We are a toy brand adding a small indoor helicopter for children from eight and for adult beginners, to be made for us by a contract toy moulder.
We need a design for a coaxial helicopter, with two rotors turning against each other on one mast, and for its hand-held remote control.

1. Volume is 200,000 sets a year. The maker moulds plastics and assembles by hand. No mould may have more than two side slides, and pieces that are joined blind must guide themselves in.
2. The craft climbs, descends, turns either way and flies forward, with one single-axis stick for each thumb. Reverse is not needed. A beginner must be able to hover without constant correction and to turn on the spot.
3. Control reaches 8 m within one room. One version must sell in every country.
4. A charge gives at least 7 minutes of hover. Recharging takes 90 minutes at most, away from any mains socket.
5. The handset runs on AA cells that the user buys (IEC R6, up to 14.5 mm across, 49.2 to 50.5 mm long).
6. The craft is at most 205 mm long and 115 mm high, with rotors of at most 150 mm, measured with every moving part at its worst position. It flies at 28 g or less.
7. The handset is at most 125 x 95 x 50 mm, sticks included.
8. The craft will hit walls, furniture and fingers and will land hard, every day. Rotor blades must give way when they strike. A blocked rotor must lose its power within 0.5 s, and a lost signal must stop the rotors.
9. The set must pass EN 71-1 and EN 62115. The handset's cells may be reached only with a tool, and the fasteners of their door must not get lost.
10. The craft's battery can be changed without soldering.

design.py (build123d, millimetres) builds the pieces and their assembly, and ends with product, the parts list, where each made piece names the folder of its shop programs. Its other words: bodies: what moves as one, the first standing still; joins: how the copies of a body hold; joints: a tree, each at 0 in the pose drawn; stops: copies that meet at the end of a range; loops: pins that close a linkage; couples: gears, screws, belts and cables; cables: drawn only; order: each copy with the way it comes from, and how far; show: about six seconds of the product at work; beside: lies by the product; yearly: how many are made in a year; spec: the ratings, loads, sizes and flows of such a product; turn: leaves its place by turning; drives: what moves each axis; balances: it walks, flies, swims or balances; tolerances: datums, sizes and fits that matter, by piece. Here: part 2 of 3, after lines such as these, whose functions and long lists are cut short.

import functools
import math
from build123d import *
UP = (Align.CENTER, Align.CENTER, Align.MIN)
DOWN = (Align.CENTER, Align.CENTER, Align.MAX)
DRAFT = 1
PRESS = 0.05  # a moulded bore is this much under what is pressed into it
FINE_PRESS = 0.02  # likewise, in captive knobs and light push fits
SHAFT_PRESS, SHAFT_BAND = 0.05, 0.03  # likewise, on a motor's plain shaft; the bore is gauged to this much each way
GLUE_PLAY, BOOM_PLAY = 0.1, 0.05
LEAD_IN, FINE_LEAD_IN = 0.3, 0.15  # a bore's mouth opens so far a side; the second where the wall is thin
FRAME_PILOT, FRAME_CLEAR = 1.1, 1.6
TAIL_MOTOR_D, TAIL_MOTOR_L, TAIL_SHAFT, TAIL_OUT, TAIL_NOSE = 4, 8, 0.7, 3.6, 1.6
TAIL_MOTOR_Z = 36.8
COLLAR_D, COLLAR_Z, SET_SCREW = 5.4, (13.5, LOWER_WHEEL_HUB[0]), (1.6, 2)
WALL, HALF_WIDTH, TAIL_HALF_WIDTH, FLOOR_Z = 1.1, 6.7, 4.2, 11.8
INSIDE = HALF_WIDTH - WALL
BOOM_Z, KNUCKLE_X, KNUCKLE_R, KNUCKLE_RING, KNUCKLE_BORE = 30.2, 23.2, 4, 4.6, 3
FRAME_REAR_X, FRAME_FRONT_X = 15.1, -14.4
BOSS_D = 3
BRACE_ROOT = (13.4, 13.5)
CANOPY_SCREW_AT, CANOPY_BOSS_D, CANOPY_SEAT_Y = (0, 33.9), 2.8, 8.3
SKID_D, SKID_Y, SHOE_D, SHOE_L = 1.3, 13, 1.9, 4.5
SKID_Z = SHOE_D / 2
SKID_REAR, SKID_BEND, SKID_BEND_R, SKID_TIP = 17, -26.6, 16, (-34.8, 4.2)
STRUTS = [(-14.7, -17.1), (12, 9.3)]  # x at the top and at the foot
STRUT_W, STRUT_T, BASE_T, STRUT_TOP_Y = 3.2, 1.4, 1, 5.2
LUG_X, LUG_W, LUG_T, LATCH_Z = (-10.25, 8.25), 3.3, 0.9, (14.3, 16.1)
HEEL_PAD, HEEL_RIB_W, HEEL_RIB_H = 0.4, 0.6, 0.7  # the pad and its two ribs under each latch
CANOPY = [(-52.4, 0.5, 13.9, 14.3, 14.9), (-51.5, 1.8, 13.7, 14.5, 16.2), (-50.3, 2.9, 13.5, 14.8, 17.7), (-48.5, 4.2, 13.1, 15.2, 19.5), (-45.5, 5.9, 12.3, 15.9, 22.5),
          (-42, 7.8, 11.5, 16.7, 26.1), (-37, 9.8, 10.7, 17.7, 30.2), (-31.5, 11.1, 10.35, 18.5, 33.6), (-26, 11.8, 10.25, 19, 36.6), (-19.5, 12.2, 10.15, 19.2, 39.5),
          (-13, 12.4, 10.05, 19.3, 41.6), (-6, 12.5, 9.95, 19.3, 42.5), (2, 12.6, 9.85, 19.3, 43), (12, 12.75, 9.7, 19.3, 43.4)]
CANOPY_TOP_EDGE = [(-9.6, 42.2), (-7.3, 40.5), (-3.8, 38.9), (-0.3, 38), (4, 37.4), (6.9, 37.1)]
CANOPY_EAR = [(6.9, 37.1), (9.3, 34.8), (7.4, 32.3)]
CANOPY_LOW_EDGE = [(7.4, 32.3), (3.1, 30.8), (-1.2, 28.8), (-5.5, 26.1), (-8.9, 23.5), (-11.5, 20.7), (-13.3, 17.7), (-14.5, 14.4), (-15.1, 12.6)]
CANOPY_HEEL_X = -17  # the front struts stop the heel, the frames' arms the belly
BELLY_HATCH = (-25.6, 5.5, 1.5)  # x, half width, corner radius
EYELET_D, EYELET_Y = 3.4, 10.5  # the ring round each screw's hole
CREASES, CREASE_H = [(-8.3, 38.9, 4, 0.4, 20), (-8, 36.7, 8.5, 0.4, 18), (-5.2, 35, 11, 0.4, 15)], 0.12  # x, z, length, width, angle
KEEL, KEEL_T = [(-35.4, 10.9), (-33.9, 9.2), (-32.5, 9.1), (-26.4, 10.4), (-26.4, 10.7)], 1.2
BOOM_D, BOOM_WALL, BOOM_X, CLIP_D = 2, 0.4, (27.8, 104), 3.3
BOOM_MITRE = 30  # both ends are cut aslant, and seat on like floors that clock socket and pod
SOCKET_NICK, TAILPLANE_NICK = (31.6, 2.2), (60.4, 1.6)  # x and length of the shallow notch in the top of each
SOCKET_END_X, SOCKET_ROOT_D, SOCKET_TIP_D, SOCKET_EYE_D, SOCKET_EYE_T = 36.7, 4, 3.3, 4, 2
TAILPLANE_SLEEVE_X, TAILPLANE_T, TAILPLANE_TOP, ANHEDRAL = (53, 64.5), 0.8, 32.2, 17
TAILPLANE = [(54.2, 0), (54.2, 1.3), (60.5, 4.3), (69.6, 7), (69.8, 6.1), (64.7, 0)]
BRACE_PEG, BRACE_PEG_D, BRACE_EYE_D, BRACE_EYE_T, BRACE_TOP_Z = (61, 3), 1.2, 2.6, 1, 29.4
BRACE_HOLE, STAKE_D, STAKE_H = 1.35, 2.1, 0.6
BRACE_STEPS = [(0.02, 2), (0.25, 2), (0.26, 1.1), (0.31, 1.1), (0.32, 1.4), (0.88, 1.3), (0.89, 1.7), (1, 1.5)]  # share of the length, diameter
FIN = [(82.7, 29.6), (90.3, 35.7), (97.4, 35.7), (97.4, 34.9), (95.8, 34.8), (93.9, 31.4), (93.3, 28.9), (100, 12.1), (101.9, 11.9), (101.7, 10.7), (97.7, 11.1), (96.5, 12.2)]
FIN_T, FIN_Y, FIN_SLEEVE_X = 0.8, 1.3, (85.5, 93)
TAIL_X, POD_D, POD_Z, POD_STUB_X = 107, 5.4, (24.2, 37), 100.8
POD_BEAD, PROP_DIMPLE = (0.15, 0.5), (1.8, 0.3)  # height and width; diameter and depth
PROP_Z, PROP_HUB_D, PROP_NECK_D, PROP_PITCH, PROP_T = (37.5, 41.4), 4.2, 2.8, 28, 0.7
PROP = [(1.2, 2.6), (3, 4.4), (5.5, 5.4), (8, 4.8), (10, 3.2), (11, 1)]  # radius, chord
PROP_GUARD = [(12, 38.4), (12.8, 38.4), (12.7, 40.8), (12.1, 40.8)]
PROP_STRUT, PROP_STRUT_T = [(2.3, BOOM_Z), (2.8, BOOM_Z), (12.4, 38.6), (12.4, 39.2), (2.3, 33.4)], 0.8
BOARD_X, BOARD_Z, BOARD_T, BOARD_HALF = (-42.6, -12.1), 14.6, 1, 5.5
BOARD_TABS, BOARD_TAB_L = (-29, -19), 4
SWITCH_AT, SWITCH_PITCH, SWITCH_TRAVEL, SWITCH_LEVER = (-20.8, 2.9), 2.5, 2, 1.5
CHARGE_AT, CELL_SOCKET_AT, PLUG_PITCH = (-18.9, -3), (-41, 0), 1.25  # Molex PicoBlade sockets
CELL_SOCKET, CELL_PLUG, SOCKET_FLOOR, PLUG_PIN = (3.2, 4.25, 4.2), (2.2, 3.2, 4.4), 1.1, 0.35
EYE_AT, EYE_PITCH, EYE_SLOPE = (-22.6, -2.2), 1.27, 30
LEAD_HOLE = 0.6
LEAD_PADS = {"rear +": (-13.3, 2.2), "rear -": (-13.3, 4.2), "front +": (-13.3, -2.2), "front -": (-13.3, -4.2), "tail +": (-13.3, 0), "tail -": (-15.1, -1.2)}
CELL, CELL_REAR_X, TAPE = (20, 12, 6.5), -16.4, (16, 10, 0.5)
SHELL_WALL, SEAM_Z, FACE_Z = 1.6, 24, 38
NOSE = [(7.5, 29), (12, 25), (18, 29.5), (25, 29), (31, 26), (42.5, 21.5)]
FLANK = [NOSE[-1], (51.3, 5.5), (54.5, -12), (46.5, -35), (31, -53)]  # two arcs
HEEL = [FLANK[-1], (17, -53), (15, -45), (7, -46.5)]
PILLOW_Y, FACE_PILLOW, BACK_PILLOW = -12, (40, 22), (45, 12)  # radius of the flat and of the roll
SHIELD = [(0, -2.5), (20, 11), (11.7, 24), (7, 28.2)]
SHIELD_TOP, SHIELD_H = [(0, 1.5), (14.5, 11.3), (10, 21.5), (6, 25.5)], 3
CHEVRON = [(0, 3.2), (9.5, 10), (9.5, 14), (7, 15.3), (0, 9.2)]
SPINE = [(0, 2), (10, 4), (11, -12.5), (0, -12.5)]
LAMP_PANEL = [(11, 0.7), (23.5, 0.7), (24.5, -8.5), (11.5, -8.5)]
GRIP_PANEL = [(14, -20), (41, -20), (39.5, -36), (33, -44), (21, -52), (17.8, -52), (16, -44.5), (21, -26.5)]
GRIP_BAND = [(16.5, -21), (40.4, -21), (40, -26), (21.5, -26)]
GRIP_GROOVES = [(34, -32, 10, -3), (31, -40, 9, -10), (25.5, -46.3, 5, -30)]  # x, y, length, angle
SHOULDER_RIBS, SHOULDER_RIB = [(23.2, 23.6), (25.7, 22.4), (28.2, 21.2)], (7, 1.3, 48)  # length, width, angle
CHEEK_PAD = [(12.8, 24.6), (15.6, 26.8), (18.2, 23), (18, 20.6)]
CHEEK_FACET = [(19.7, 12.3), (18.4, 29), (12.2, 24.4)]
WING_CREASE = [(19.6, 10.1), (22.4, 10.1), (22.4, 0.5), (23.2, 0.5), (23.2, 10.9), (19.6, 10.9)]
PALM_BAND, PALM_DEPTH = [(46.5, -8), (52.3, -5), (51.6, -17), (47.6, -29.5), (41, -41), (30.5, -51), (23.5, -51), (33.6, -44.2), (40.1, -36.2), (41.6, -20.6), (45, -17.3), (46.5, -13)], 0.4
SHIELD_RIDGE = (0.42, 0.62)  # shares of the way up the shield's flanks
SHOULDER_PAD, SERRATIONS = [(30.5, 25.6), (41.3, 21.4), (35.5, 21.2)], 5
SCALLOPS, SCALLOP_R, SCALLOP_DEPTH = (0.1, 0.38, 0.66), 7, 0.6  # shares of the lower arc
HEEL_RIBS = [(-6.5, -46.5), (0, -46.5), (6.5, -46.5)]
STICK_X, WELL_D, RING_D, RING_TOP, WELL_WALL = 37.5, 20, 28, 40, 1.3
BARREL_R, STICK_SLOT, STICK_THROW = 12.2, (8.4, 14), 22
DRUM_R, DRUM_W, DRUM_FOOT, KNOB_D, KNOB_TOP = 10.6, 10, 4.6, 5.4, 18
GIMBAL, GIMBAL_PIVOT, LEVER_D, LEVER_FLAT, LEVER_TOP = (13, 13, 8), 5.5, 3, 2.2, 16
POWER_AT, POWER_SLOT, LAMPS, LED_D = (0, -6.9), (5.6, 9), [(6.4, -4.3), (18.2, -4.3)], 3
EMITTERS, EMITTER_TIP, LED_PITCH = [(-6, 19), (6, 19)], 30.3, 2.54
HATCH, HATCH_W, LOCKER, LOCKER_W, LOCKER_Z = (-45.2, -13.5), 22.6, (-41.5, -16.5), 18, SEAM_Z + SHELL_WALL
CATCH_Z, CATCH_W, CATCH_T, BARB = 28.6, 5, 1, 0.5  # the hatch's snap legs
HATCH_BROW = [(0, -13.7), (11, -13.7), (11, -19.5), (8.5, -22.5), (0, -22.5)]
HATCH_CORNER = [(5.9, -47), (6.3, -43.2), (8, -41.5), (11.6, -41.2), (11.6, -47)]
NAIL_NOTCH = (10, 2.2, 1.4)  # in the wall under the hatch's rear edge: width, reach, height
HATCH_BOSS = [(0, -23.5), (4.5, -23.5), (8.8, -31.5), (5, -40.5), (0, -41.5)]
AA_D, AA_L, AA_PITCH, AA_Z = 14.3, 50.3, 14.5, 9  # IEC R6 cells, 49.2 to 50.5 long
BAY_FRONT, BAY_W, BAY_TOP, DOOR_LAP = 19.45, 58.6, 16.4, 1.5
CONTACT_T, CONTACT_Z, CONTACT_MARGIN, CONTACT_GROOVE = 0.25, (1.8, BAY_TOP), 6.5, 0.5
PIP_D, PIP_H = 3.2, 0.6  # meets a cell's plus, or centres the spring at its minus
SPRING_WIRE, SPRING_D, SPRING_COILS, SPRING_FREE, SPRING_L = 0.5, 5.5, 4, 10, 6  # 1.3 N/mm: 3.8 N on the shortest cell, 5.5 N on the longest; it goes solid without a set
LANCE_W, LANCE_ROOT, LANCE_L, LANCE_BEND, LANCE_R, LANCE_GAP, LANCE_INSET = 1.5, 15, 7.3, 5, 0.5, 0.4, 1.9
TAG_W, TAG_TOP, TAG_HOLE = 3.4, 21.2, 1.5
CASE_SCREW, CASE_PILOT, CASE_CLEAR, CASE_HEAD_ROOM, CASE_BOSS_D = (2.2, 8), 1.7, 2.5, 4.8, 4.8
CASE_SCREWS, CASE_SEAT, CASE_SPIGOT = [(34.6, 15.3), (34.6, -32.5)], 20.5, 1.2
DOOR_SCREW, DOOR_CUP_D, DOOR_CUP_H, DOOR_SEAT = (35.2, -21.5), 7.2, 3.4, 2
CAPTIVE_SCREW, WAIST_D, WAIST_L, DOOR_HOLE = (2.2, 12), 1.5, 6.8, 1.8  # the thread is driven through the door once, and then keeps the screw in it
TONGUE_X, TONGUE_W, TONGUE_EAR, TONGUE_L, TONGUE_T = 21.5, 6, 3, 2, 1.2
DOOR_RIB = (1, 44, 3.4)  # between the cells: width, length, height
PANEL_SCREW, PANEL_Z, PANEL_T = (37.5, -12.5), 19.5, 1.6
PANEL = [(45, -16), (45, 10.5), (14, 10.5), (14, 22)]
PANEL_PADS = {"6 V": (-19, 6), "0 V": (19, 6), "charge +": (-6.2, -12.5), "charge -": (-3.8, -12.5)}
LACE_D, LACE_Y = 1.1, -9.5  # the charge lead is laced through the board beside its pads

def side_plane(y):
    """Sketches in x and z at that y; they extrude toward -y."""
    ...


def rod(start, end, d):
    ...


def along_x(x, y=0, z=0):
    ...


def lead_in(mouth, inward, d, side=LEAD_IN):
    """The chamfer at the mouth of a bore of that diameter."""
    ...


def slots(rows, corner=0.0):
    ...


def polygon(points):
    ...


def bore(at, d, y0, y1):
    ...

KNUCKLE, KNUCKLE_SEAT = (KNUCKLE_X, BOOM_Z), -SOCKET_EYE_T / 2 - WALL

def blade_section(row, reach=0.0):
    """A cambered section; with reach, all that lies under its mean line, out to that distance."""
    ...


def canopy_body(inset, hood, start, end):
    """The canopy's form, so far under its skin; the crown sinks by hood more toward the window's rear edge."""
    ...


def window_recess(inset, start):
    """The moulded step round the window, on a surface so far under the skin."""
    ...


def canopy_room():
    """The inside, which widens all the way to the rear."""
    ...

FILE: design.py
def belly_hatch():
    with BuildPart() as hatch:
        with BuildSketch(Plane.XY.offset(8)) as plan:
            Polygon((BELLY_HATCH[0], -BELLY_HATCH[1]), (14, -BELLY_HATCH[1] - 0.7), (14, BELLY_HATCH[1] + 0.7), (BELLY_HATCH[0], BELLY_HATCH[1]), align=None)
            fillet(plan.vertices().group_by(Axis.X)[0], BELLY_HATCH[2])
        extrude(amount=5)
    return hatch.part


@functools.cache
def canopy_skin():
    with BuildSketch() as profile:
        with BuildLine():
            Spline(*CANOPY_TOP_EDGE)
            ThreePointArc(*CANOPY_EAR)
            Spline(*CANOPY_LOW_EDGE)
            heel = CANOPY_LOW_EDGE[-1]
            Polyline(heel, (CANOPY_HEEL_X, heel[1] - 0.3), (CANOPY_HEEL_X - 0.3, 5), (-60, 5), (-60, 46), (CANOPY_TOP_EDGE[0][0] - 2, 46), CANOPY_TOP_EDGE[0])
        make_face()
    with BuildPart() as skin:
        add(canopy_body(0, 0, CANOPY[0][0], CANOPY[-1][0]))
        extrude(Plane.XZ * profile.sketch, 20, both=True, mode=Mode.INTERSECT)
        add(window_recess(0, -51.2), mode=Mode.SUBTRACT)
        extrude(Plane.XZ * polygon(KEEL), KEEL_T / 2, both=True)
        add(extrude(Plane.XZ * slots(CREASES), 20, both=True, mode=Mode.PRIVATE) & canopy_body(-CREASE_H, 0, -20, 5))
        add(bore(CANOPY_SCREW_AT, EYELET_D, -EYELET_Y, EYELET_Y))
        add(bore(CANOPY_SCREW_AT, FRAME_CLEAR, -20, 20), mode=Mode.SUBTRACT)
    return skin.part


def make_canopy():
    with BuildPart() as canopy:
        add(canopy_skin())
        add(canopy_room(), mode=Mode.SUBTRACT)
        add(belly_hatch(), mode=Mode.SUBTRACT)
    return canopy.part


# ---------------------------------------------------------------- landing gear and tail

BASE_Z = FLOOR_Z - BASE_T / 2


def strut_plan(top, foot, past=0.0):
    """A pair of struts and their cross bar, seen from above."""
    half = [(top, STRUT_TOP_Y), (foot, SKID_Y + past)]
    line = [(x, -y) for x, y in half[::-1]] + half
    return polygon([(x - STRUT_W / 2, y) for x, y in line] + [(x + STRUT_W / 2, y) for x, y in line[::-1]])


def skid_line(y):
    with BuildLine(side_plane(y)) as line:
        FilletPolyline((SKID_REAR, SKID_Z), (SKID_BEND, SKID_Z), SKID_TIP, radius=SKID_BEND_R)
    return line.wire()


def skid(y):
    with BuildPart() as runner:
        with BuildSketch(Plane.YZ.offset(SKID_REAR)):
            with Locations((y, SKID_Z)):
                Circle(SKID_D / 2)
        sweep(path=skid_line(y))
        fillet(runner.faces().filter_by(GeomType.PLANE).edges(), 0.4)
    return runner.part


def make_landing_gear():
    with BuildSketch(Plane.YZ) as arch:
        with BuildLine():
            Polyline((-SKID_Y, SKID_Z), (-STRUT_TOP_Y, BASE_Z), (STRUT_TOP_Y, BASE_Z), (SKID_Y, SKID_Z))
            offset(amount=STRUT_T / 2)
        make_face()
        with Locations((0, FLOOR_Z)):
            Rectangle(40, 2, align=(Align.CENTER, Align.MIN), mode=Mode.SUBTRACT)
    with BuildPart() as gear:
        for top, foot in STRUTS:
            add(extrude(arch.sketch, 40, both=True, mode=Mode.PRIVATE) & extrude(strut_plan(top, foot), 20, mode=Mode.PRIVATE))
        for y in (SKID_Y, -SKID_Y):
            add(skid(y))
            for _, foot in STRUTS:
                with Locations(along_x(foot, y, SKID_Z)):
                    Cylinder(SHOE_D / 2, SHOE_L)
        for x, (top, _) in zip(LUG_X, STRUTS):
            with Locations(((x + top) / 2, 0, BASE_Z)):
                Box(abs(top - x) + LUG_W, 2 * (INSIDE - 0.05), BASE_T)
            with Locations((x, 0, FLOOR_Z - BASE_T)):
                Box(LUG_W, 2 * (INSIDE - 0.05), HEEL_PAD, align=DOWN)
                with GridLocations(LUG_W - HEEL_RIB_W, 0, 2, 1):
                    Box(HEEL_RIB_W, 2 * (INSIDE - 0.05), HEEL_RIB_H, align=DOWN)
            for side in (1, -1):  # latches that the side frames close on
                inner, outer, nose = side * (INSIDE - 0.05 - LUG_T), side * (INSIDE - 0.05), side * (HALF_WIDTH - 0.1)
                hook = [(inner - side * 0.1, BASE_Z), (outer, BASE_Z), (outer, LATCH_Z[0]), (nose - side * LEAD_IN, LATCH_Z[0]), (nose, LATCH_Z[0] + LEAD_IN), (nose, LATCH_Z[0] + 0.7), (outer, LATCH_Z[1] - 0.1), (inner, LATCH_Z[1] - 0.1)]
                extrude(Plane.YZ.offset(x) * polygon(hook), LUG_W / 2, both=True)
    return gear.part


def mitred(d):
    """A rod along the boom with the boom's slanted ends, which are longest on the right."""
    slant = d * math.tan(math.radians(BOOM_MITRE))
    with BuildPart() as bar:
        add(rod((BOOM_X[0] - d, 0, BOOM_Z), (BOOM_X[1] + d, 0, BOOM_Z), d))
        extrude(polygon([(BOOM_X[0] + slant, -d), (BOOM_X[1] - slant, -d), (BOOM_X[1] + slant, d), (BOOM_X[0] - slant, d)]), 2 * BOOM_Z, mode=Mode.INTERSECT)
    return bar.part


def make_boom():
    """Pultruded carbon tube: the tail's first mode lies near 180 Hz in flight, the rotors turn at 72 Hz at most."""
    with BuildPart() as boom:
        add(mitred(BOOM_D))
        add(rod((0, 0, BOOM_Z), (TAIL_X, 0, BOOM_Z), BOOM_D - 2 * BOOM_WALL), mode=Mode.SUBTRACT)
    return boom.part


def boom_seat(*mouths):
    """The boom's room in a piece that is glued on it; mouths: the x of each lead-in, and the way in."""
    with BuildPart() as seat:
        add(mitred(BOOM_D + BOOM_PLAY))
        add([lead_in((x, 0, BOOM_Z), (way, 0, 0), BOOM_D + BOOM_PLAY, FINE_LEAD_IN) for x, way in mouths])
    return seat.part


def make_boom_socket():
    root = KNUCKLE_X + 2.5
    with BuildPart() as socket:
        with BuildSketch(Plane.XY.offset(BOOM_Z)):
            Polygon((root, 0), (SOCKET_END_X, 0), (SOCKET_END_X, SOCKET_TIP_D / 2), (BOOM_X[0] - 0.3, SOCKET_ROOT_D / 2), (root, SOCKET_ROOT_D / 2), align=None)
        revolve(axis=Axis((0, 0, BOOM_Z), (1, 0, 0)))
        with BuildSketch(Plane.XZ):
            with Locations(KNUCKLE):
                Circle(SOCKET_EYE_D / 2)
                Rectangle(3, 3, align=(Align.MIN, Align.CENTER))
                Circle(FRAME_CLEAR / 2, mode=Mode.SUBTRACT)
        extrude(amount=SOCKET_EYE_T / 2, both=True)
        with BuildSketch(Plane.XZ):
            with Locations((BOOM_X[0], BOOM_Z)):
                Rectangle(3, 1.1, align=(Align.MAX, Align.CENTER))  # the tail wires leave here
            with Locations((SOCKET_NICK[0], BOOM_Z + SOCKET_TIP_D / 2 - 0.02)):
                Rectangle(SOCKET_NICK[1], 1, align=(Align.CENTER, Align.MIN))
        extrude(amount=3, both=True, mode=Mode.SUBTRACT)
        add(boom_seat((SOCKET_END_X, -1)), mode=Mode.SUBTRACT)
    return socket.part


def make_tailplane(staked=True):
    """Its pegs are staked over the braces' eyes, which place and clock it before its glue is run in."""
    drop = 8 * math.tan(math.radians(ANHEDRAL))
    roof = [(-8, TAILPLANE_TOP - drop), (0, TAILPLANE_TOP), (8, TAILPLANE_TOP - drop)]
    with BuildPart() as tailplane:
        extrude(Plane.YZ * polygon(roof + [(y, z - TAILPLANE_T) for y, z in roof[::-1]]), 80)
        extrude(polygon(TAILPLANE + [(x, -y) for x, y in TAILPLANE[-2:0:-1]]), 40, mode=Mode.INTERSECT)
        with BuildSketch(Plane.YZ.offset(TAILPLANE_SLEEVE_X[0])):
            with Locations((0, BOOM_Z)):
                Circle(CLIP_D / 2)
                Rectangle(CLIP_D, 1.25, align=(Align.CENTER, Align.MIN))
        extrude(amount=TAILPLANE_SLEEVE_X[1] - TAILPLANE_SLEEVE_X[0])
        with Locations(*[(BRACE_PEG[0], side * BRACE_PEG[1], BRACE_TOP_Z + BRACE_EYE_T / 2) for side in (1, -1)]):
            Cylinder(1, 0.95, align=UP)
            Cylinder(BRACE_PEG_D / 2, BRACE_EYE_T, align=DOWN)
            with Locations((0, 0, -BRACE_EYE_T)):
                d = STAKE_D if staked else BRACE_PEG_D
                Cylinder(d / 2, STAKE_H * (STAKE_D / d) ** 2, align=DOWN)
        with Locations((TAILPLANE_NICK[0], 0, TAILPLANE_TOP - 0.3)):
            Box(TAILPLANE_NICK[1], CLIP_D, 1, align=UP, mode=Mode.SUBTRACT)
        add(boom_seat((TAILPLANE_SLEEVE_X[1], -1)), mode=Mode.SUBTRACT)
    return tailplane.part


BRACE_FOOT = Vector(BRACE_ROOT[0], -HALF_WIDTH - BRACE_EYE_T / 2, BRACE_ROOT[1])
BRACE_HEAD = Vector(BRACE_PEG[0] - 2.4, -BRACE_PEG[1] - 0.1, BRACE_TOP_Z - 0.1)


@functools.cache
def make_left_brace():
    length = (BRACE_HEAD - BRACE_FOOT).length
    line = Plane(BRACE_FOOT, x_dir=BRACE_HEAD - BRACE_FOOT, z_dir=(BRACE_HEAD - BRACE_FOOT).cross(Vector(0, 0, 1)).cross(BRACE_HEAD - BRACE_FOOT))
    with BuildPart() as brace:
        with BuildSketch(line):
            Polygon((BRACE_STEPS[0][0] * length, 0), (length, 0), *[(share * length, d / 2) for share, d in BRACE_STEPS[::-1]], align=None)
        revolve(axis=Axis(BRACE_FOOT, line.x_dir))
        with Locations((FRAME_REAR_X + 1.2, -HALF_WIDTH, BRACE_ROOT[1])):
            Box(10, 2, 10, align=(Align.MAX, Align.MIN, Align.CENTER), mode=Mode.SUBTRACT)  # lies flat on the frame
        add(bore(BRACE_ROOT, BOSS_D, -HALF_WIDTH - BRACE_EYE_T, -HALF_WIDTH))
        add(bore(BRACE_ROOT, BOSS_D, -10, -HALF_WIDTH - BRACE_EYE_T), mode=Mode.SUBTRACT)
        add(bore(BRACE_ROOT, FRAME_CLEAR, -10, 0), mode=Mode.SUBTRACT)
        with BuildSketch(Plane.XY.offset(BRACE_TOP_Z)):
            with Locations((BRACE_PEG[0], -BRACE_PEG[1])):
                Circle(BRACE_EYE_D / 2)
                Rectangle(3, 1.2, align=(Align.MAX, Align.CENTER))
                Circle(BRACE_HOLE / 2, mode=Mode.SUBTRACT)
        extrude(amount=BRACE_EYE_T / 2, both=True)
        add(lead_in((BRACE_PEG[0], -BRACE_PEG[1], BRACE_TOP_Z + BRACE_EYE_T / 2), (0, 0, -1), BRACE_HOLE, FINE_LEAD_IN), mode=Mode.SUBTRACT)
    return brace.part


def make_right_brace():
    with BuildPart() as brace:
        add(make_left_brace().mirror(Plane.XZ))
    return brace.part


def make_fin():
    """Glued in a jig, which stands it upright."""
    with BuildPart() as fin:
        extrude(side_plane(-FIN_Y) * polygon(FIN), FIN_T, dir=(0, -1, 0))
        with BuildSketch(Plane.YZ.offset(FIN_SLEEVE_X[0])):
            with Locations((0, BOOM_Z)):
                Circle(CLIP_D / 2)
                Rectangle(FIN_Y + 0.3, CLIP_D, align=(Align.MAX, Align.CENTER))
        extrude(amount=FIN_SLEEVE_X[1] - FIN_SLEEVE_X[0])
        add(boom_seat((FIN_SLEEVE_X[0], 1)), mode=Mode.SUBTRACT)
    return fin.part


def make_tail_pod():
    r, seat = POD_D / 2, TAIL_MOTOR_Z - TAIL_MOTOR_L
    with BuildPart() as pod:
        with BuildSketch(Plane.XZ):
            Polygon((TAIL_X, POD_Z[0]), (TAIL_X + r - 0.3, POD_Z[0]), (TAIL_X + r - 0.06, POD_Z[0] + 0.25), (TAIL_X + r, BOOM_Z), (TAIL_X + r - 0.07, POD_Z[1]), (TAIL_X, POD_Z[1]), align=None)
        revolve(axis=Axis((TAIL_X, 0, 0), (0, 0, 1)))
        with Locations((TAIL_X, 0, BOOM_Z)):
            Cylinder(r + POD_BEAD[0], POD_BEAD[1])
        for end in (POD_Z[0] + 1, POD_Z[1]):  # the rib over the wires' groove
            with BuildSketch(Plane.XY.offset(BOOM_Z)):
                with Locations((TAIL_X - r + 0.4, 0)):
                    Rectangle(1.4, 2.2)
            extrude(amount=end - BOOM_Z, taper=0.6)
        add(rod((POD_STUB_X, 0, BOOM_Z), (TAIL_X - 1, 0, BOOM_Z), CLIP_D))
        for turn in (0, 120, 240):  # the struts rise from the parting line, so the guard ring needs no slide
            extrude(Pos(TAIL_X, 0, 0) * Rot(0, 0, turn) * (Plane.XZ * polygon(PROP_STRUT)), PROP_STRUT_T / 2, both=True)
        with BuildSketch(Plane.XZ):
            Polygon(*[(TAIL_X + radius, z) for radius, z in PROP_GUARD], align=None)
        revolve(axis=Axis((TAIL_X, 0, 0), (0, 0, 1)))
        with Locations((TAIL_X, 0, seat)):
            Cylinder((TAIL_MOTOR_D - PRESS) / 2, 10, align=UP, mode=Mode.SUBTRACT)
            with Locations((0, 0, TAIL_MOTOR_L - 2)):
                Cylinder((TAIL_MOTOR_D + GLUE_PLAY) / 2, 4, align=UP, mode=Mode.SUBTRACT)
            Cone(TAIL_MOTOR_D / 2 - 0.4, TAIL_MOTOR_D / 2 - 0.3, seat - POD_Z[0] - WALL, align=DOWN, mode=Mode.SUBTRACT)
            with Locations((-TAIL_MOTOR_D / 2 + 0.3, 0, -2.2)):
                Box(1.5, 1, 12, align=UP, mode=Mode.SUBTRACT)  # groove for the wires
        add(boom_seat((POD_STUB_X, 1)), mode=Mode.SUBTRACT)
        add(rod((POD_STUB_X, 0, BOOM_Z), (TAIL_X - 2.2, 0, BOOM_Z), 1), mode=Mode.SUBTRACT)
    return pod.part


PROP_MID = (PROP_Z[1] - PROP_Z[0]) / 2 + 0.3


def prop_row(r, chord):
    y, z = chord / 2 * math.cos(math.radians(PROP_PITCH)), chord / 2 * math.sin(math.radians(PROP_PITCH))
    return (r, y, PROP_MID + z, -y, PROP_MID - z, 0, PROP_T)


def make_tail_propeller():
    top = PROP_Z[1] - PROP_Z[0]
    with BuildPart() as vane:
        loft([Face(blade_section(prop_row(*row))) for row in PROP])
    with BuildPart() as propeller:
        with BuildSketch(Plane.XZ) as hub:
            Polygon((0, 0), (PROP_NECK_D / 2, 0), (PROP_NECK_D / 2, 0.6), (PROP_HUB_D / 2, 1), (PROP_HUB_D / 2, top), (0, top), align=None)
            fillet(hub.vertices().group_by(Axis.Y)[-1].sort_by(Axis.X)[-1], 0.7)
        revolve(axis=Axis.Z)
        with PolarLocations(0, 2):
            add(vane.part)
        Cylinder((TAIL_SHAFT - SHAFT_PRESS) / 2, TAIL_MOTOR_Z + TAIL_OUT - PROP_Z[0], align=UP, mode=Mode.SUBTRACT)
        add(lead_in((0, 0, 0), (0, 0, 1), TAIL_SHAFT - SHAFT_PRESS), mode=Mode.SUBTRACT)
        with Locations((0, 0, top)):
            Cylinder(PROP_DIMPLE[0] / 2, PROP_DIMPLE[1], align=DOWN, mode=Mode.SUBTRACT)
    return propeller.part


# ---------------------------------------------------------------- board and bought parts

SWITCH_PINS = [(SWITCH_AT[0] + k * SWITCH_PITCH, SWITCH_AT[1]) for k in (-1, 0, 1)]
EYE_PINS = [(EYE_AT[0], EYE_AT[1] + k * EYE_PITCH) for k in (-1, 0, 1)]
CELL_PINS = [(CELL_SOCKET_AT[0], CELL_SOCKET_AT[1] + side * PLUG_PITCH / 2) for side in (1, -1)]  # plus, minus


def flight_board_outline():
    half = [(BOARD_X[0], BOARD_HALF - 1.5), (BOARD_X[0] + 1.5, BOARD_HALF)]
    for x in BOARD_TABS:
        front, rear, corner = x - BOARD_TAB_L / 2, x + BOARD_TAB_L / 2, HALF_WIDTH - LEAD_IN
        half += [(front, BOARD_HALF), (front, corner), (front + LEAD_IN, HALF_WIDTH), (rear - LEAD_IN, HALF_WIDTH), (rear, corner), (rear, BOARD_HALF)]
    half += [(BOARD_X[1], BOARD_HALF)]
    return [(x, -y) for x, y in half] + half[::-1]


def make_flight_board():
    with BuildPart() as board:
        extrude(polygon(flight_board_outline()), BOARD_T)
        with Locations(*SWITCH_PINS):
            Hole(0.45)
        with Locations(*EYE_PINS, *LEAD_PADS.values()):
            Hole(LEAD_HOLE / 2)
        with Locations(CHARGE_AT), GridLocations(PLUG_PITCH, 0, 2, 1):
            Hole(0.25)
        with Locations(*CELL_PINS):
            Hole(0.25)
    return board.part


def cell_plug_plan(under=0.0):
    with BuildSketch() as plan:
        Rectangle(CELL_PLUG[0] - under, CELL_PLUG[1] - under)
        Rectangle(CELL_SOCKET[0] / 2, 1.6, align=(Align.MAX, Align.CENTER))  # the key
    return plan.sketch


def make_cell_socket():
    """Molex PicoBlade header, two ways, upright; z = 0 is the board's top."""
    with BuildPart() as socket:
        Box(*CELL_SOCKET, align=UP)
        extrude(Pos(0, 0, SOCKET_FLOOR) * cell_plug_plan(FINE_PRESS), CELL_SOCKET[2], mode=Mode.SUBTRACT)
        with GridLocations(0, PLUG_PITCH, 1, 2):
            Cylinder(PLUG_PIN / 2, BOARD_T + 0.8, align=DOWN)
            Cylinder(PLUG_PIN / 2, CELL_SOCKET[2] - 0.6, align=UP)
    return socket.part


def make_cell_plug():
    with BuildPart() as plug:
        extrude(cell_plug_plan(), CELL_PLUG[2])
        with Locations((0, 0, CELL_PLUG[2])):
            Box(CELL_PLUG[0], CELL_SOCKET[1], 0.8, align=DOWN)  # for the finger nails
        with GridLocations(0, PLUG_PITCH, 1, 2):
            Hole(0.4)  # for the crimped contacts
    return plug.part


def motor_can(d, length, shaft, nose):
    """The front face lies on z = 0, the shaft points to +z."""
    with BuildPart() as can:
        Cylinder(d / 2, length, align=DOWN)
        fillet(can.edges().group_by(Axis.Z)[-1], 0.4)
        Cylinder(nose / 2, 0.5, align=UP)
        with Locations((0, 0, -length)):
            Cylinder(d / 2 - 0.5, 0.8, mode=Mode.SUBTRACT)
        with Locations((0, 0, 0.5)):
            Cylinder(shaft / 2 + 0.03, length - 2.4, align=DOWN, mode=Mode.SUBTRACT)
    return can.part


def motor_shaft(d, out, length):
    with BuildPart() as shaft:
        with Locations((0, 0, out)):
            Cylinder(d / 2, out + length - 3, align=DOWN)
        chamfer(shaft.edges().group_by(Axis.Z)[-1], 0.1)
    return shaft.part


def make_cell():
    with BuildPart() as cell:
        Box(*CELL, align=UP)
        fillet(cell.edges().filter_by(Axis.X), 0.3 * CELL[2])
        fillet(cell.faces().sort_by(Axis.X)[0].edges(), 0.7)
    return cell.part


def make_tape():
    with BuildPart() as tape:
        Box(*TAPE, align=UP)
    return tape.part


def make_switch_body(pins=2.1):
    """Slide switch 8.5 x 3.7 with its pins clipped."""
    with BuildPart() as body:
        Box(8.1, 3.3, 3.5, align=UP)
        with Locations((0, 0, 0.8)):
            Box(8.5, 3.7, 2.7, align=UP)
        with Locations((0, 0, 3.5)):
            Box(SWITCH_LEVER + SWITCH_TRAVEL + 0.2, SWITCH_LEVER + 0.2, 2, mode=Mode.SUBTRACT)
        with GridLocations(SWITCH_PITCH, 0, 3, 1):
            Box(0.6, 0.4, pins, align=DOWN)
    return body.part


def make_switch_lever(out=2):
    with BuildPart() as lever:
        with Locations((0, 0, 2.55)):
            Box(SWITCH_LEVER, SWITCH_LEVER, out + 0.95, align=UP)
    return lever.part


def make_receiver():
    """Infrared receiver on three bent legs; z = 0 is the board's underside."""
    knee, slope = Vector(0, 0, -4.7), math.radians(EYE_SLOPE)
    way = Vector(-math.cos(slope), 0, -math.sin(slope))
    with BuildPart() as receiver:
        for k in (-1, 0, 1):
            side = Vector(0, k * EYE_PITCH, 0)
            add(rod(side + Vector(0, 0, BOARD_T + 0.5), side + knee, 0.45))
        with Locations(Plane(knee, x_dir=way, z_dir=(math.sin(slope), 0, -math.cos(slope)))):
            with Locations((1.3, 0, 0)):
                Box(3.4, 2 * EYE_PITCH + 1.1, 1.1)  # sleeving
            with Locations((5, 0, 0)):
                Box(4.2, 4.6, 1.8)
                with Locations((-0.8, 0, 0.7)):
                    Sphere(1.4, arc_size1=0, align=UP)
    return receiver.part


def tapping_screw(d, length, waist=None):
    """waist: the diameter and length of a captive screw's bare shank."""
    shank = [(d / 2, -waist[1]), (waist[0] / 2, -waist[1]), (waist[0] / 2, 0)] if waist else [(d / 2, 0)]
    with BuildPart() as screw:
        with BuildSketch(Plane.XZ):
            Polygon((0, -length), (0.1 * d, -length), (d / 2, 0.8 * d - length), *shank, (0.96 * d, 0), (0.96 * d, 0.48 * d), (0.66 * d, 0.83 * d), (0, 0.83 * d), align=None)
        revolve(axis=Axis.Z)
        with Locations((0, 0, 0.83 * d)):
            Box(d, 0.2 * d, 0.8 * d, mode=Mode.SUBTRACT)
            Box(0.2 * d, d, 0.8 * d, mode=Mode.SUBTRACT)
    return screw.part


def make_set_screw():
    with BuildPart() as screw:
        Cylinder(SET_SCREW[0] / 2, SET_SCREW[1], align=DOWN)
        chamfer(screw.edges().group_by(Axis.Z)[0], 0.19)
        with BuildSketch():
            RegularPolygon(0.35, 6, major_radius=False)
        extrude(amount=-0.78, mode=Mode.SUBTRACT)
    return screw.part


def dowel(d, length):
    with BuildPart() as pin:
        Cylinder(d / 2, length, align=UP)
        chamfer(pin.edges().filter_by(GeomType.CIRCLE), d / 10)
    return pin.part


# ---------------------------------------------------------------- handset

PANEL_TOP = PANEL_Z + PANEL_T
PIVOT_Z = PANEL_TOP + GIMBAL_PIVOT
GIMBALS = [Pos(-STICK_X, 0, PIVOT_Z), Pos(STICK_X, 0, PIVOT_Z) * Rot(0, 0, 90)]  # throttle and steering; each rocks about its own x
AA_X = [(k - 1.5) * AA_PITCH for k in range(4)]
BAY_L = AA_L + 2 * CONTACT_T + PIP_H + SPRING_L
BAY_Y = BAY_FRONT - BAY_L / 2
LEAD_WAY = (sum(PANEL_PADS[name][0] for name in ("charge +", "charge -")) / 2, LOCKER[1] + SHELL_WALL / 2, LOCKER_Z + 3)


def mirrored(points):
    return [(-x, y) for x, y in points]


def whole(half):
    """The outline whose right half is given."""
    return half + [point for point in mirrored(half[::-1]) if point[0]]


def both_sides(points):
    return points + mirrored(points)


def post(x, y, z0, z1, d, draft=0.6):
    """A round post that narrows from z0 toward z1; d is its diameter at z1."""
    height = abs(z1 - z0)
    return Solid.make_cone(d / 2 + height * math.tan(math.radians(draft)), d / 2, height, Plane((x, y, z0), z_dir=(0, 0, z1 - z0)))


def block(x, y, z0, z1, length, width, draft=DRAFT):
    """A block that narrows from z0 toward z1; length and width are its sizes at z1."""
    grow = 2 * abs(z1 - z0) * math.tan(math.radians(draft))
    return Solid.make_loft([Wire.make_rect(length + more, width + more, Plane((x, y, z))) for z, more in ((z0, grow), (z1, 0))], ruled=True)


def handset_plan(inset):
    """The outline, so far inside."""
    line = whole(NOSE + FLANK[1:-1] + HEEL)
    half = []
    for before, here, after in zip(line[-1:] + line, line[:len(line) // 2], line[1:]):
        a, b = (Vector(here) - Vector(before)).normalized(), (Vector(after) - Vector(here)).normalized()
        half.append(tuple(Vector(here) + Vector(a.Y + b.Y, -a.X - b.X) * inset / (1 + a.dot(b)))[:2])
    nose, flank, heel = half[:len(NOSE)], half[len(NOSE) - 1:1 - len(HEEL)], half[-len(HEEL):]
    with BuildSketch() as plan:
        with BuildLine():
            Polyline(*mirrored(nose[::-1]), *nose)
            Polyline(*heel, *mirrored(heel[::-1]))
            for side in (flank, mirrored(flank)):
                ThreePointArc(*side[:3])
                ThreePointArc(*side[2:])
        make_face()
    return plan.sketch.face()


@functools.cache
def pillow(back, inset):
    """The swell of the face or the back, so far under its skin."""
    flat, roll = BACK_PILLOW if back else FACE_PILLOW
    with BuildPart() as swell:
        with Locations((0, PILLOW_Y, inset if back else FACE_Z - inset)):
            Cylinder(flat + roll - inset, FACE_Z, align=UP if back else DOWN)
        fillet(swell.edges().filter_by(GeomType.CIRCLE).sort_by(Axis.Z)[0 if back else -1], roll - inset)
    return swell.part


@functools.cache
def shell_body(back, inset):
    """One shell's form from the seam on."""
    plans = [Pos(0, 0, z) * handset_plan(inset + abs(z - SEAM_Z) * math.tan(math.radians(DRAFT))) for z in (SEAM_Z, -1 if back else RING_TOP)]
    with BuildPart() as body:
        loft(plans, ruled=True)
        add(pillow(back, inset), mode=Mode.INTERSECT)
    return body.part


def relief(sketches, height):
    """Pads of that height on the face."""
    with BuildPart() as pad:
        extrude([Pos(0, 0, 30) * face for sketch in sketches for face in sketch.faces()], 12, dir=(0, 0, 1))
        add(Pos(0, 0, height) * pillow(False, 0), mode=Mode.INTERSECT)
    return pad.part


def recess(sketch, depth):
    """Hollows of that depth in the face."""
    with BuildPart() as hollow:
        extrude([Pos(0, 0, 30) * face for face in sketch.faces()], 12, dir=(0, 0, 1))
        add(Pos(0, 0, -depth) * pillow(False, 0), mode=Mode.SUBTRACT)
    return hollow.part


def pair(points):
    return polygon(points) + polygon(mirrored(points))


def bars(rows):
    """Rectangles (x, y, length, width, angle) and their mirror images."""
    with BuildSketch() as sketch:
        for x, y, length, width, angle in rows:
            for side in (1, -1):
                with Locations((side * x, y)):
                    Rectangle(length, width, rotation=side * angle)
    return sketch.sketch


def shield(inset):
    shrink = lambda points: [(x * (1 - inset / 13), 13 + (y - 13) * (1 - inset / 13)) for x, y in whole(points)]
    levels = [(SHIELD, 32 - inset), (SHIELD, FACE_Z - inset / 2), (SHIELD_TOP, FACE_Z + SHIELD_H - inset)]
    return Solid.make_loft([(Pos(0, 0, z) * polygon(shrink(points))).wire() for points, z in levels], ruled=True)


def shield_ridges():
    """A ridge runs along each of the shield's flanks."""
    low, high = ([(x + (u - x) * share, y + (v - y) * share) for (x, y), (u, v) in zip(SHIELD[:3], SHIELD_TOP)] for share in SHIELD_RIDGE)
    with BuildPart() as ridges:
        extrude(Pos(0, 0, FACE_Z) * polygon(mirrored(low[:0:-1]) + low + high[::-1] + mirrored(high[1:])), SHIELD_H, dir=(0, 0, 1))
        add(Pos(0, 0, 0.4) * shield(0), mode=Mode.INTERSECT)
    return ridges.part


def well(place, inset):
    """The round well with its barrel floor."""
    x = place.position.X
    with BuildPart() as hollow:
        add(post(x, 0, RING_TOP + 1, PIVOT_Z + 4.6, WELL_D + 2 * inset - 0.1, DRAFT))
        if not inset:
            with Locations((x, 0, RING_TOP)):
                Cone(WELL_D / 2, WELL_D / 2 + 1, 1.2, align=DOWN)
        with Locations(place * along_x(0)):
            Cylinder(BARREL_R - inset, 2 * WELL_D, mode=Mode.SUBTRACT)
    return hollow.part


def locker(inset):
    return block(0, sum(LOCKER) / 2, FACE_Z - SHELL_WALL - 3, LOCKER_Z - inset, LOCKER_W + 2 * inset - 0.4, LOCKER[1] - LOCKER[0] + 2 * inset - 0.4)


def hatch_plan(play):
    return polygon(whole([(HATCH_W / 2 + play, HATCH[1] + play), (HATCH_W / 2 + play, HATCH[0] - 5)]))


def emitter_holes():
    return [rod((x, 22, SEAM_Z), (x, 32, SEAM_Z), LED_D + 0.2) for x, _ in EMITTERS]


def flank_details(shell, end):
    """Finger scallops and the ribs at the heel, from the seam toward that height."""
    arc = Edge.make_three_point_arc(*FLANK[2:])
    scallops = [tuple(arc @ share + (arc % share).rotate(Axis.Z, 90) * (SCALLOP_R - SCALLOP_DEPTH))[:2] for share in SCALLOPS]
    with BuildPart() as detailed:
        add(shell)
        add([post(x, y, 0 if end < SEAM_Z else RING_TOP, SEAM_Z, 2 * SCALLOP_R, DRAFT) for x, y in both_sides(scallops)], mode=Mode.SUBTRACT)
        add([block(x, y + 0.2, SEAM_Z, end, 2.6, 1.4) for x, y in HEEL_RIBS])
        add(emitter_holes(), mode=Mode.SUBTRACT)
    return detailed.part

@functools.cache
def top_room():
    """The hollow of the upper shell."""
    with BuildPart() as room:
        add(shell_body(False, SHELL_WALL))
        add(shield(SHELL_WALL))
        for place in GIMBALS:
            add(post(place.position.X, 0, 30, RING_TOP - SHELL_WALL, RING_D - 2 * WELL_WALL - 0.6, DRAFT))
            add(well(place, WELL_WALL), mode=Mode.SUBTRACT)
        add(locker(SHELL_WALL), mode=Mode.SUBTRACT)
        add(block(0, sum(LOCKER) / 2 - 1, FACE_Z, FACE_Z - SHELL_WALL - 3, LOCKER_W + 2 * SHELL_WALL, LOCKER[1] - LOCKER[0] + 2 * SHELL_WALL + 2), mode=Mode.SUBTRACT)
        add(block(0, sum(HATCH) / 2 - 1, FACE_Z, FACE_Z - 2 * SHELL_WALL, HATCH_W + 2.4, HATCH[1] - HATCH[0] + 3), mode=Mode.SUBTRACT)
        add(block(0, HEEL[-1][1] + NAIL_NOTCH[1], FACE_Z, FACE_Z - 2 * SHELL_WALL - NAIL_NOTCH[2] + 0.4, NAIL_NOTCH[0] + 2.4, 3.2), mode=Mode.SUBTRACT)
        add(block(*LEAD_WAY[:2], SEAM_Z - 2, LEAD_WAY[2] + 1.5, 5, SHELL_WALL + 0.8))
        add([block(x, y, SEAM_Z - 2, CATCH_Z, SHELL_WALL + 0.8, CATCH_W + 1) for x, y in both_sides([((LOCKER_W + SHELL_WALL) / 2, sum(LOCKER) / 2)])])  # windows for the hatch's barbs
    return room.part


def make_handset_top():
    with BuildPart() as top:
        add(shell_body(False, 0))
        add(recess(pair(PALM_BAND) + pair(CHEEK_FACET), PALM_DEPTH), mode=Mode.SUBTRACT)
        add(shield(0))
        add(shield_ridges())
        with BuildSketch(Plane.XY.offset(FACE_Z + SHIELD_H)):
            add(polygon(whole(CHEVRON)))
            with Locations((0, 17)), GridLocations(0, 2.4, 1, 4):
                Rectangle(3.6, 1.3)
        extrude(amount=0.6)
        (x0, y0), (x1, y1), _ = SHOULDER_PAD
        serrations = bars([(x0 + (x1 - x0) * k / (SERRATIONS + 1), y0 + (y1 - y0) * k / (SERRATIONS + 1), 2.4, 0.8, 68) for k in range(1, SERRATIONS + 1)])
        grooves = bars([(x, y, length, 1.2, angle) for x, y, length, angle in GRIP_GROOVES])
        ribs = bars([(*at, *SHOULDER_RIB) for at in SHOULDER_RIBS])
        add(relief([polygon(whole(SPINE)), polygon(LAMP_PANEL)], 0.4))
        add(relief([pair(WING_CREASE)], 0.25))
        add(relief([pair(GRIP_PANEL) - grooves, ribs, pair(CHEEK_PAD)], 0.7))
        add(relief([pair(GRIP_BAND), pair(SHOULDER_PAD) - serrations], 1.1))
        for place in GIMBALS:
            x, r = place.position.X, RING_D / 2
            with BuildSketch(Plane.XZ):
                Polygon((x, 30), (x + r + 0.1, 30), (x + r - 0.1, FACE_Z + 0.3), (x + r - 1.6, RING_TOP), (x, RING_TOP), align=None)
            revolve(axis=Axis((x, 0, 0), (0, 0, 1)))
            add(well(place, 0), mode=Mode.SUBTRACT)
            with Locations(place):
                Box(*STICK_SLOT, 2 * BARREL_R, align=UP, mode=Mode.SUBTRACT)
        add(top_room(), mode=Mode.SUBTRACT)
        extrude(Pos(0, 0, FACE_Z - SHELL_WALL) * hatch_plan(0.15), 4, mode=Mode.SUBTRACT)
        with Locations((0, HEEL[-1][1] + 0.3, FACE_Z - SHELL_WALL)):
            Box(NAIL_NOTCH[0], 2 * NAIL_NOTCH[1], NAIL_NOTCH[2], align=DOWN, mode=Mode.SUBTRACT)
        with Locations((0, sum(LOCKER) / 2, FACE_Z)):
            Box(LOCKER_W, LOCKER[1] - LOCKER[0], SHELL_WALL + 3, align=DOWN, mode=Mode.SUBTRACT)
        add(locker(0), mode=Mode.SUBTRACT)
        add([post(x, y, FACE_Z - 1.3, SEAM_Z - CASE_SPIGOT, CASE_BOSS_D) for x, y in both_sides(CASE_SCREWS)])
        add([post(x, y, SEAM_Z - CASE_SPIGOT, FACE_Z - 2.2, CASE_PILOT - 0.2, 0.5) for x, y in both_sides(CASE_SCREWS)], mode=Mode.SUBTRACT)
        with BuildSketch(Plane.XY.offset(FACE_Z - 2)):
            with Locations(POWER_AT):
                RectangleRounded(*POWER_SLOT, 1)
            with Locations(*LAMPS):
                Circle(LED_D / 2 + 0.1)
        extrude(amount=3, mode=Mode.SUBTRACT)
        add(flank_details(top.part, 32), mode=Mode.REPLACE)
    return top.part


CATCH_X = LOCKER_W / 2 - 0.3  # the outer face of a snap leg


def make_hatch():
    """Snaps into the charge lead's locker; the barbs' 45 degree backs let go when a nail in the wall's notch lifts its rear edge."""
    under, out = FACE_Z - SHELL_WALL, CATCH_X + 0.15 + BARB
    leg = [(CATCH_X - CATCH_T - 0.2, under), (CATCH_X, under), (CATCH_X, CATCH_Z + 0.15), (out, CATCH_Z - BARB), (out, CATCH_Z - 0.9), (CATCH_X, CATCH_Z - 2.2), (CATCH_X - CATCH_T, CATCH_Z - 2.2)]
    with BuildPart() as hatch:
        extrude(Pos(0, 0, under) * (hatch_plan(0) & handset_plan(0.4)), SHELL_WALL, dir=(0, 0, 1))
        extrude(Pos(0, 0, FACE_Z) * polygon(whole(HATCH_BROW)), 0.6)
        boss_foot = Pos(0, 0, FACE_Z) * polygon(whole(HATCH_BOSS))
        loft([boss_foot, Pos(0, 0, FACE_Z + 0.9) * polygon(whole([(0.8 * x, 0.8 * y + 0.2 * HATCH_BOSS[2][1]) for x, y in HATCH_BOSS]))], ruled=True)
        with Locations((0, HATCH[0] + 1.2, FACE_Z)):
            Box(NAIL_NOTCH[0], 1.4, 0.9, align=UP)  # marks the notch
        extrude(Pos(0, 0, FACE_Z - 0.4) * pair(HATCH_CORNER), 1, dir=(0, 0, 1), mode=Mode.SUBTRACT)
        with BuildSketch(Plane.XY.offset(under)):
            with Locations((0, sum(LOCKER) / 2)):
                Rectangle(LOCKER_W - 0.3, LOCKER[1] - LOCKER[0] - 0.3)
                Rectangle(LOCKER_W, LOCKER[1] - LOCKER[0] - 2.5, mode=Mode.SUBTRACT)
        extrude(amount=-2.5)
        chamfer(hatch.edges().group_by(Axis.Z)[0], 0.3)
        for points in (leg, mirrored(leg)):
            extrude(side_plane(sum(LOCKER) / 2) * polygon(points), CATCH_W / 2, both=True)
        for side in (1, -1):  # draft on the legs' edges
            edge = [(sum(LOCKER) / 2 + side * (CATCH_W / 2 - lean), z) for lean, z in ((0, under), (0.17, CATCH_Z - 2.2), (-0.5, CATCH_Z - 2.2), (-0.5, under))]
            extrude(Plane.YZ * polygon(edge), LOCKER_W, both=True, mode=Mode.SUBTRACT)
    return hatch.part


TONGUE_Y = BAY_FRONT + DOOR_LAP + TONGUE_EAR  # where the door's two ears end and their tongues go under the back's skin


def door_plan(play):
    with BuildSketch() as plan:
        with Locations((0, BAY_Y)):
            RectangleRounded(BAY_W + 2 * (DOOR_LAP + play), BAY_L + 2 * (DOOR_LAP + play), 2)
        with Locations((0, DOOR_SCREW[1])):
            SlotCenterToCenter(2 * DOOR_SCREW[0], DOOR_CUP_D + 2 * play)
        with Locations(*both_sides([(TONGUE_X, TONGUE_Y + play)])):
            Rectangle(TONGUE_W + 2 * play, 2 * TONGUE_EAR, align=(Align.CENTER, Align.MAX))
    return plan.sketch


# Contacts: x of the middle, which end of the bay, how many cells it serves
CONTACTS = [(AA_X[0], 1, 1), (AA_X[3], 1, 1), (0, 1, 2), (-AA_PITCH, -1, 2), (AA_PITCH, -1, 2)]
LANCE_FLAT = math.radians(LANCE_BEND) * (LANCE_R + 0.43 * CONTACT_T) + LANCE_L
LEDGE_Z = LANCE_ROOT - LANCE_FLAT - 0.1  # the lances spring out over this


def contact_width(cells):
    return (cells - 1) * AA_PITCH + 2 * CONTACT_MARGIN


def lances(cells):
    return [side * (contact_width(cells) / 2 - LANCE_INSET) for side in (1, -1)]


def pips(cells):
    return [(k - (cells - 1) / 2) * AA_PITCH for k in range(cells)]


@functools.cache
def bay():
    """All that the cavity forms in the back: the door's seat, the cells' bay and the contacts' grooves."""
    with BuildPart() as hollow:
        add(block(0, BAY_Y, 0, BAY_TOP, BAY_W, BAY_L, 0.6))
        for end in (1, -1):
            wall = BAY_Y + end * BAY_L / 2
            add(block(0, wall, BAY_TOP, SHELL_WALL, BAY_W + 2, 3.2, 0.6), mode=Mode.SUBTRACT)
        for x, end, cells in CONTACTS:
            wall = BAY_Y + end * BAY_L / 2
            add(block(x, wall - end * CONTACT_GROOVE / 2, 0, BAY_TOP, contact_width(cells) + 0.1, CONTACT_GROOVE, 0.5))
            add(block(x, wall - end * 1.5, 0, BAY_TOP, contact_width(cells) - 2.4, 2.4, 0.6))
        add([block(k * AA_PITCH, BAY_Y, BAY_TOP, BAY_TOP - 3.5, 1, 34) for k in (-1, 0, 1)], mode=Mode.SUBTRACT)  # ribs between the cells
        extrude(door_plan(0.15), SHELL_WALL)
        for x, y in both_sides([DOOR_SCREW]):
            add(post(x, y, 0, DOOR_CUP_H, DOOR_CUP_D + 0.2))
    return hollow.part


@functools.cache
def base_room():
    """The hollow of the lower shell."""
    with BuildPart() as room:
        add(shell_body(True, SHELL_WALL))
        add(block(0, BAY_Y, 0, BAY_TOP + SHELL_WALL, BAY_W + 2 * SHELL_WALL, BAY_L + 2 * SHELL_WALL), mode=Mode.SUBTRACT)
        extrude(door_plan(1.3), 2 * SHELL_WALL - 0.3, mode=Mode.SUBTRACT)
        for x, y in both_sides([DOOR_SCREW]):
            add(post(x, y, 0, DOOR_CUP_H + 1.4, DOOR_CUP_D + 2.6), mode=Mode.SUBTRACT)
            add(post(x, y, 0, DOOR_SEAT + CAPTIVE_SCREW[1] + 0.5, CASE_BOSS_D), mode=Mode.SUBTRACT)
        for x in (TONGUE_X, -TONGUE_X):  # windows for the door's tongues
            add(block(x, TONGUE_Y - 0.15, 3 * SHELL_WALL, SHELL_WALL, TONGUE_W + 0.4, 4.8))
        for x, end, cells in CONTACTS:  # notches for the contacts' lances
            add([block(x + u, BAY_Y + end * (BAY_L / 2 + 1.2), BAY_TOP + 2 * SHELL_WALL, LEDGE_Z, LANCE_W + 0.5, 2.4, 0.5) for u in lances(cells)])
        for x, y in both_sides(CASE_SCREWS):
            add(post(x, y, 0, SEAM_Z, CASE_HEAD_ROOM + 2.6), mode=Mode.SUBTRACT)
            add(post(x, y, SEAM_Z, SEAM_Z - CASE_SPIGOT, CASE_BOSS_D + 0.2))
            add(lead_in((x, y, SEAM_Z), (0, 0, -1), CASE_BOSS_D + 0.2))
        for x, y in both_sides([PANEL_SCREW]):
            add(post(x, y, 0, PANEL_Z, CASE_BOSS_D - 0.4), mode=Mode.SUBTRACT)
            add(post(x, y, PANEL_Z, PANEL_Z - 16, CASE_PILOT - 0.25, 0.5))
        for x in (-27, -11, 11, 27):
            add(block(x, -3.5, BAY_TOP + 1, PANEL_Z, 1, 24), mode=Mode.SUBTRACT)  # ribs under the board
    return room.part


def make_handset_base():
    """The back."""
    with BuildPart() as base:
        add(shell_body(True, 0))
        add(base_room(), mode=Mode.SUBTRACT)
        add(bay(), mode=Mode.SUBTRACT)
        for x, y in both_sides(CASE_SCREWS):
            add(post(x, y, 0, CASE_SEAT, CASE_HEAD_ROOM), mode=Mode.SUBTRACT)
        with Locations(*both_sides(CASE_SCREWS)):
            Cylinder(CASE_CLEAR / 2, SEAM_Z, align=UP, mode=Mode.SUBTRACT)
        with Locations(*both_sides([DOOR_SCREW])):
            Cylinder(CASE_PILOT / 2, BAY_TOP, align=UP, mode=Mode.SUBTRACT)
            Cylinder(CASE_CLEAR / 2, DOOR_SEAT + WAIST_L - 0.1, align=UP, mode=Mode.SUBTRACT)
        with Locations(*[(x, BAY_FRONT - 0.4, BAY_TOP) for x, _, cells in CONTACTS if cells == 1]):
            Box(TAG_W + 0.4, 0.8, SHELL_WALL, align=UP, mode=Mode.SUBTRACT)
        add(flank_details(base.part, 12), mode=Mode.REPLACE)
    return base.part


def make_battery_door():
    """Hooked in by two tongues and shut by two captive screws"""
    under, top = SHELL_WALL + 0.1, SHELL_WALL + 0.1 + TONGUE_T
    root, tip = TONGUE_Y - 1.7, TONGUE_Y + TONGUE_L
    tongue = [(root, SHELL_WALL), (TONGUE_Y, SHELL_WALL), (TONGUE_Y, under), (tip - 2 * LEAD_IN, under), (tip, under + LEAD_IN), (tip, top), (root + top - SHELL_WALL, top)]
    with BuildPart() as door:
        extrude(door_plan(0), SHELL_WALL)
        for x in (TONGUE_X, -TONGUE_X):
            extrude(Plane.YZ.offset(x) * polygon(tongue), TONGUE_W / 2 - 0.1, both=True)
        add([block(k * AA_PITCH, BAY_Y, SHELL_WALL, SHELL_WALL + DOOR_RIB[2], *DOOR_RIB[:2]) for k in (-1, 0, 1)])
        with Locations(*both_sides([DOOR_SCREW])):
            Cylinder(DOOR_CUP_D / 2, DOOR_CUP_H, align=UP)
            Cylinder(CASE_HEAD_ROOM / 2, DOOR_SEAT, align=UP, mode=Mode.SUBTRACT)
            Hole(DOOR_HOLE / 2)
    return door.part


def lance_slot(x):
    """The cut that frees one lance, in the flat."""
    inner, outer = LANCE_W / 2, LANCE_W / 2 + LANCE_GAP
    root, tip = LANCE_ROOT + 0.3, LANCE_ROOT - LANCE_FLAT
    return [(x + u, v) for u, v in [(-outer, root), (-inner, root), (-inner, tip), (inner, tip), (inner, root), (outer, root), (outer, tip - LANCE_GAP), (-outer, tip - LANCE_GAP)]]


def contact(cells):
    """Lies flat on z = 0, with its pips up and its lances down; y is the height in the bay."""
    with BuildPart() as plate:
        with BuildSketch():
            with Locations((0, sum(CONTACT_Z) / 2)):
                Rectangle(contact_width(cells), CONTACT_Z[1] - CONTACT_Z[0])
            if cells == 1:
                with Locations((0, TAG_TOP)):
                    Rectangle(TAG_W, TAG_TOP - CONTACT_Z[1], align=(Align.CENTER, Align.MAX))
            with Locations((0, (TAG_TOP if cells == 1 else CONTACT_Z[1]) - 1.5)):
                Circle(TAG_HOLE / 2, mode=Mode.SUBTRACT)
            for x in lances(cells):
                add(polygon(lance_slot(x)), mode=Mode.SUBTRACT)
                with Locations((x, LANCE_ROOT)):
                    Rectangle(LANCE_W + LANCE_GAP, LANCE_FLAT + LANCE_GAP / 2, align=(Align.CENTER, Align.MAX), mode=Mode.SUBTRACT)
        extrude(amount=CONTACT_T)
        for z, mode in ((CONTACT_T, Mode.ADD), (0, Mode.SUBTRACT)):
            with Locations(*[(x, AA_Z, z) for x in pips(cells)]):
                Cone(PIP_D / 2 + PIP_H, PIP_D / 2, PIP_H, align=UP, mode=mode)
        for x in lances(cells):
            with BuildSketch(Plane.YZ.offset(x)):
                with BuildLine():
                    bend = JernArc((LANCE_ROOT, CONTACT_T / 2), (-1, 0), LANCE_R + CONTACT_T / 2, LANCE_BEND)
                    PolarLine(bend @ 1, LANCE_L, 180 + LANCE_BEND)
                trace(line_width=CONTACT_T)
            extrude(amount=LANCE_W / 2, both=True)
    return plate.part


def make_cell_spring():
    with BuildPart() as spring:
        Cylinder(SPRING_D / 2, SPRING_L, align=UP)
        Hole(SPRING_D / 2 - SPRING_WIRE)
    return spring.part


def make_bridge_contact():
    return contact(2)


def make_end_contact():
    return contact(1)


def make_stick():
    """Rocks about x; its drum closes the slot in the well, which keeps it on the lever."""
    with BuildPart() as stick:
        with BuildSketch(Plane.YZ):
            Circle(DRUM_R)
            Circle(DRUM_R - WELL_WALL, mode=Mode.SUBTRACT)
            with Locations((0, DRUM_FOOT)):
                Rectangle(3 * DRUM_R, DRUM_R, align=(Align.CENTER, Align.MIN), mode=Mode.INTERSECT)
        extrude(amount=DRUM_W / 2, both=True)
        add(post(0, 0, DRUM_R - 1, KNOB_TOP, KNOB_D - 0.1))
        fillet(stick.edges().group_by(Axis.Z)[-1], 1.8)
        extrude(lever_section(FINE_PRESS), LEVER_TOP, mode=Mode.SUBTRACT)
        mouth = DRUM_R - WELL_WALL
        add(block(0, 0, mouth - LEAD_IN, mouth + LEAD_IN, LEVER_FLAT, LEVER_D, 45), mode=Mode.SUBTRACT)  # leads the lever in
    return stick.part


SLIDER_FLANGE, SLIDER_L = FACE_Z - SHELL_WALL - 0.2 - PANEL_TOP, POWER_SLOT[1] + 1


def make_power_slider():
    """Stands on the switch's lever, kept there by its flange; the slot's ends take the thumb's force. z = 0 is the board's top."""
    with BuildPart() as slider:
        add(block(0, 0, SLIDER_FLANGE - 1, 3.7, 3.5, 3.5))
        with Locations((0, 0, SLIDER_FLANGE)):
            Box(SLIDER_L, POWER_SLOT[0] + 1.6, 1.1, align=DOWN)
        for length, height in ((POWER_SLOT[1] - SWITCH_TRAVEL - 0.6, 1.1), (2.6, 2.8)):
            with BuildSketch(Plane.XY.offset(SLIDER_FLANGE)):
                RectangleRounded(length, POWER_SLOT[0] - 0.5, 0.8)
            extrude(amount=height, taper=2)
        with Locations((0, 0, 3.7)):
            Box(SWITCH_LEVER - FINE_PRESS, SWITCH_LEVER - FINE_PRESS, 1.8, align=UP, mode=Mode.SUBTRACT)
        add(block(0, 0, 3.7, 3.7 + LEAD_IN, SWITCH_LEVER, SWITCH_LEVER, 45), mode=Mode.SUBTRACT)  # leads the lever in
        add(block(0, 0, 5.5, SLIDER_FLANGE - 1, 1.1, 1.1, 0.6), mode=Mode.SUBTRACT)
    return slider.part


def pins_across(at, pitch, count, along_y=False):
    steps = [(k - (count - 1) / 2) * pitch for k in range(count)]
    return [(at[0], at[1] + s) if along_y else (at[0] + s, at[1]) for s in steps]


POT_PINS = pins_across((GIMBAL[0] / 2 + 1.5, 0), 2.5, 3, True)
GIMBAL_LEGS = [(x * (GIMBAL[0] / 2 - 1), y * (GIMBAL[1] / 2 - 1.5)) for x in (1, -1) for y in (1, -1)]
GIMBAL_PINS = [[tuple((place * Pos(x, y, 0)).position)[:2] for x, y in POT_PINS + GIMBAL_LEGS] for place in GIMBALS]
POWER_PINS = pins_across(POWER_AT, SWITCH_PITCH, 3, True)
LACE_HOLES = [(PANEL_PADS[name][0], LACE_Y) for name in ("charge +", "charge -")]


def make_handset_board():
    with BuildPart() as board:
        extrude(polygon(whole(PANEL)), PANEL_T)
        with Locations(*POWER_PINS, *GIMBAL_PINS[0], *GIMBAL_PINS[1], *PANEL_PADS.values(), *[pin for at in LAMPS + EMITTERS for pin in pins_across(at, LED_PITCH, 2)]):
            Hole(0.45)
        with Locations(*both_sides([PANEL_SCREW])):
            Hole(CASE_CLEAR / 2)
        with Locations(*LACE_HOLES):
            Hole(LACE_D / 2)
    return board.part


def lever_section(under=0.0):
    with BuildSketch() as section:
        Circle((LEVER_D - under) / 2)
        Rectangle(LEVER_FLAT - under, LEVER_D, mode=Mode.INTERSECT)
    return section.sketch
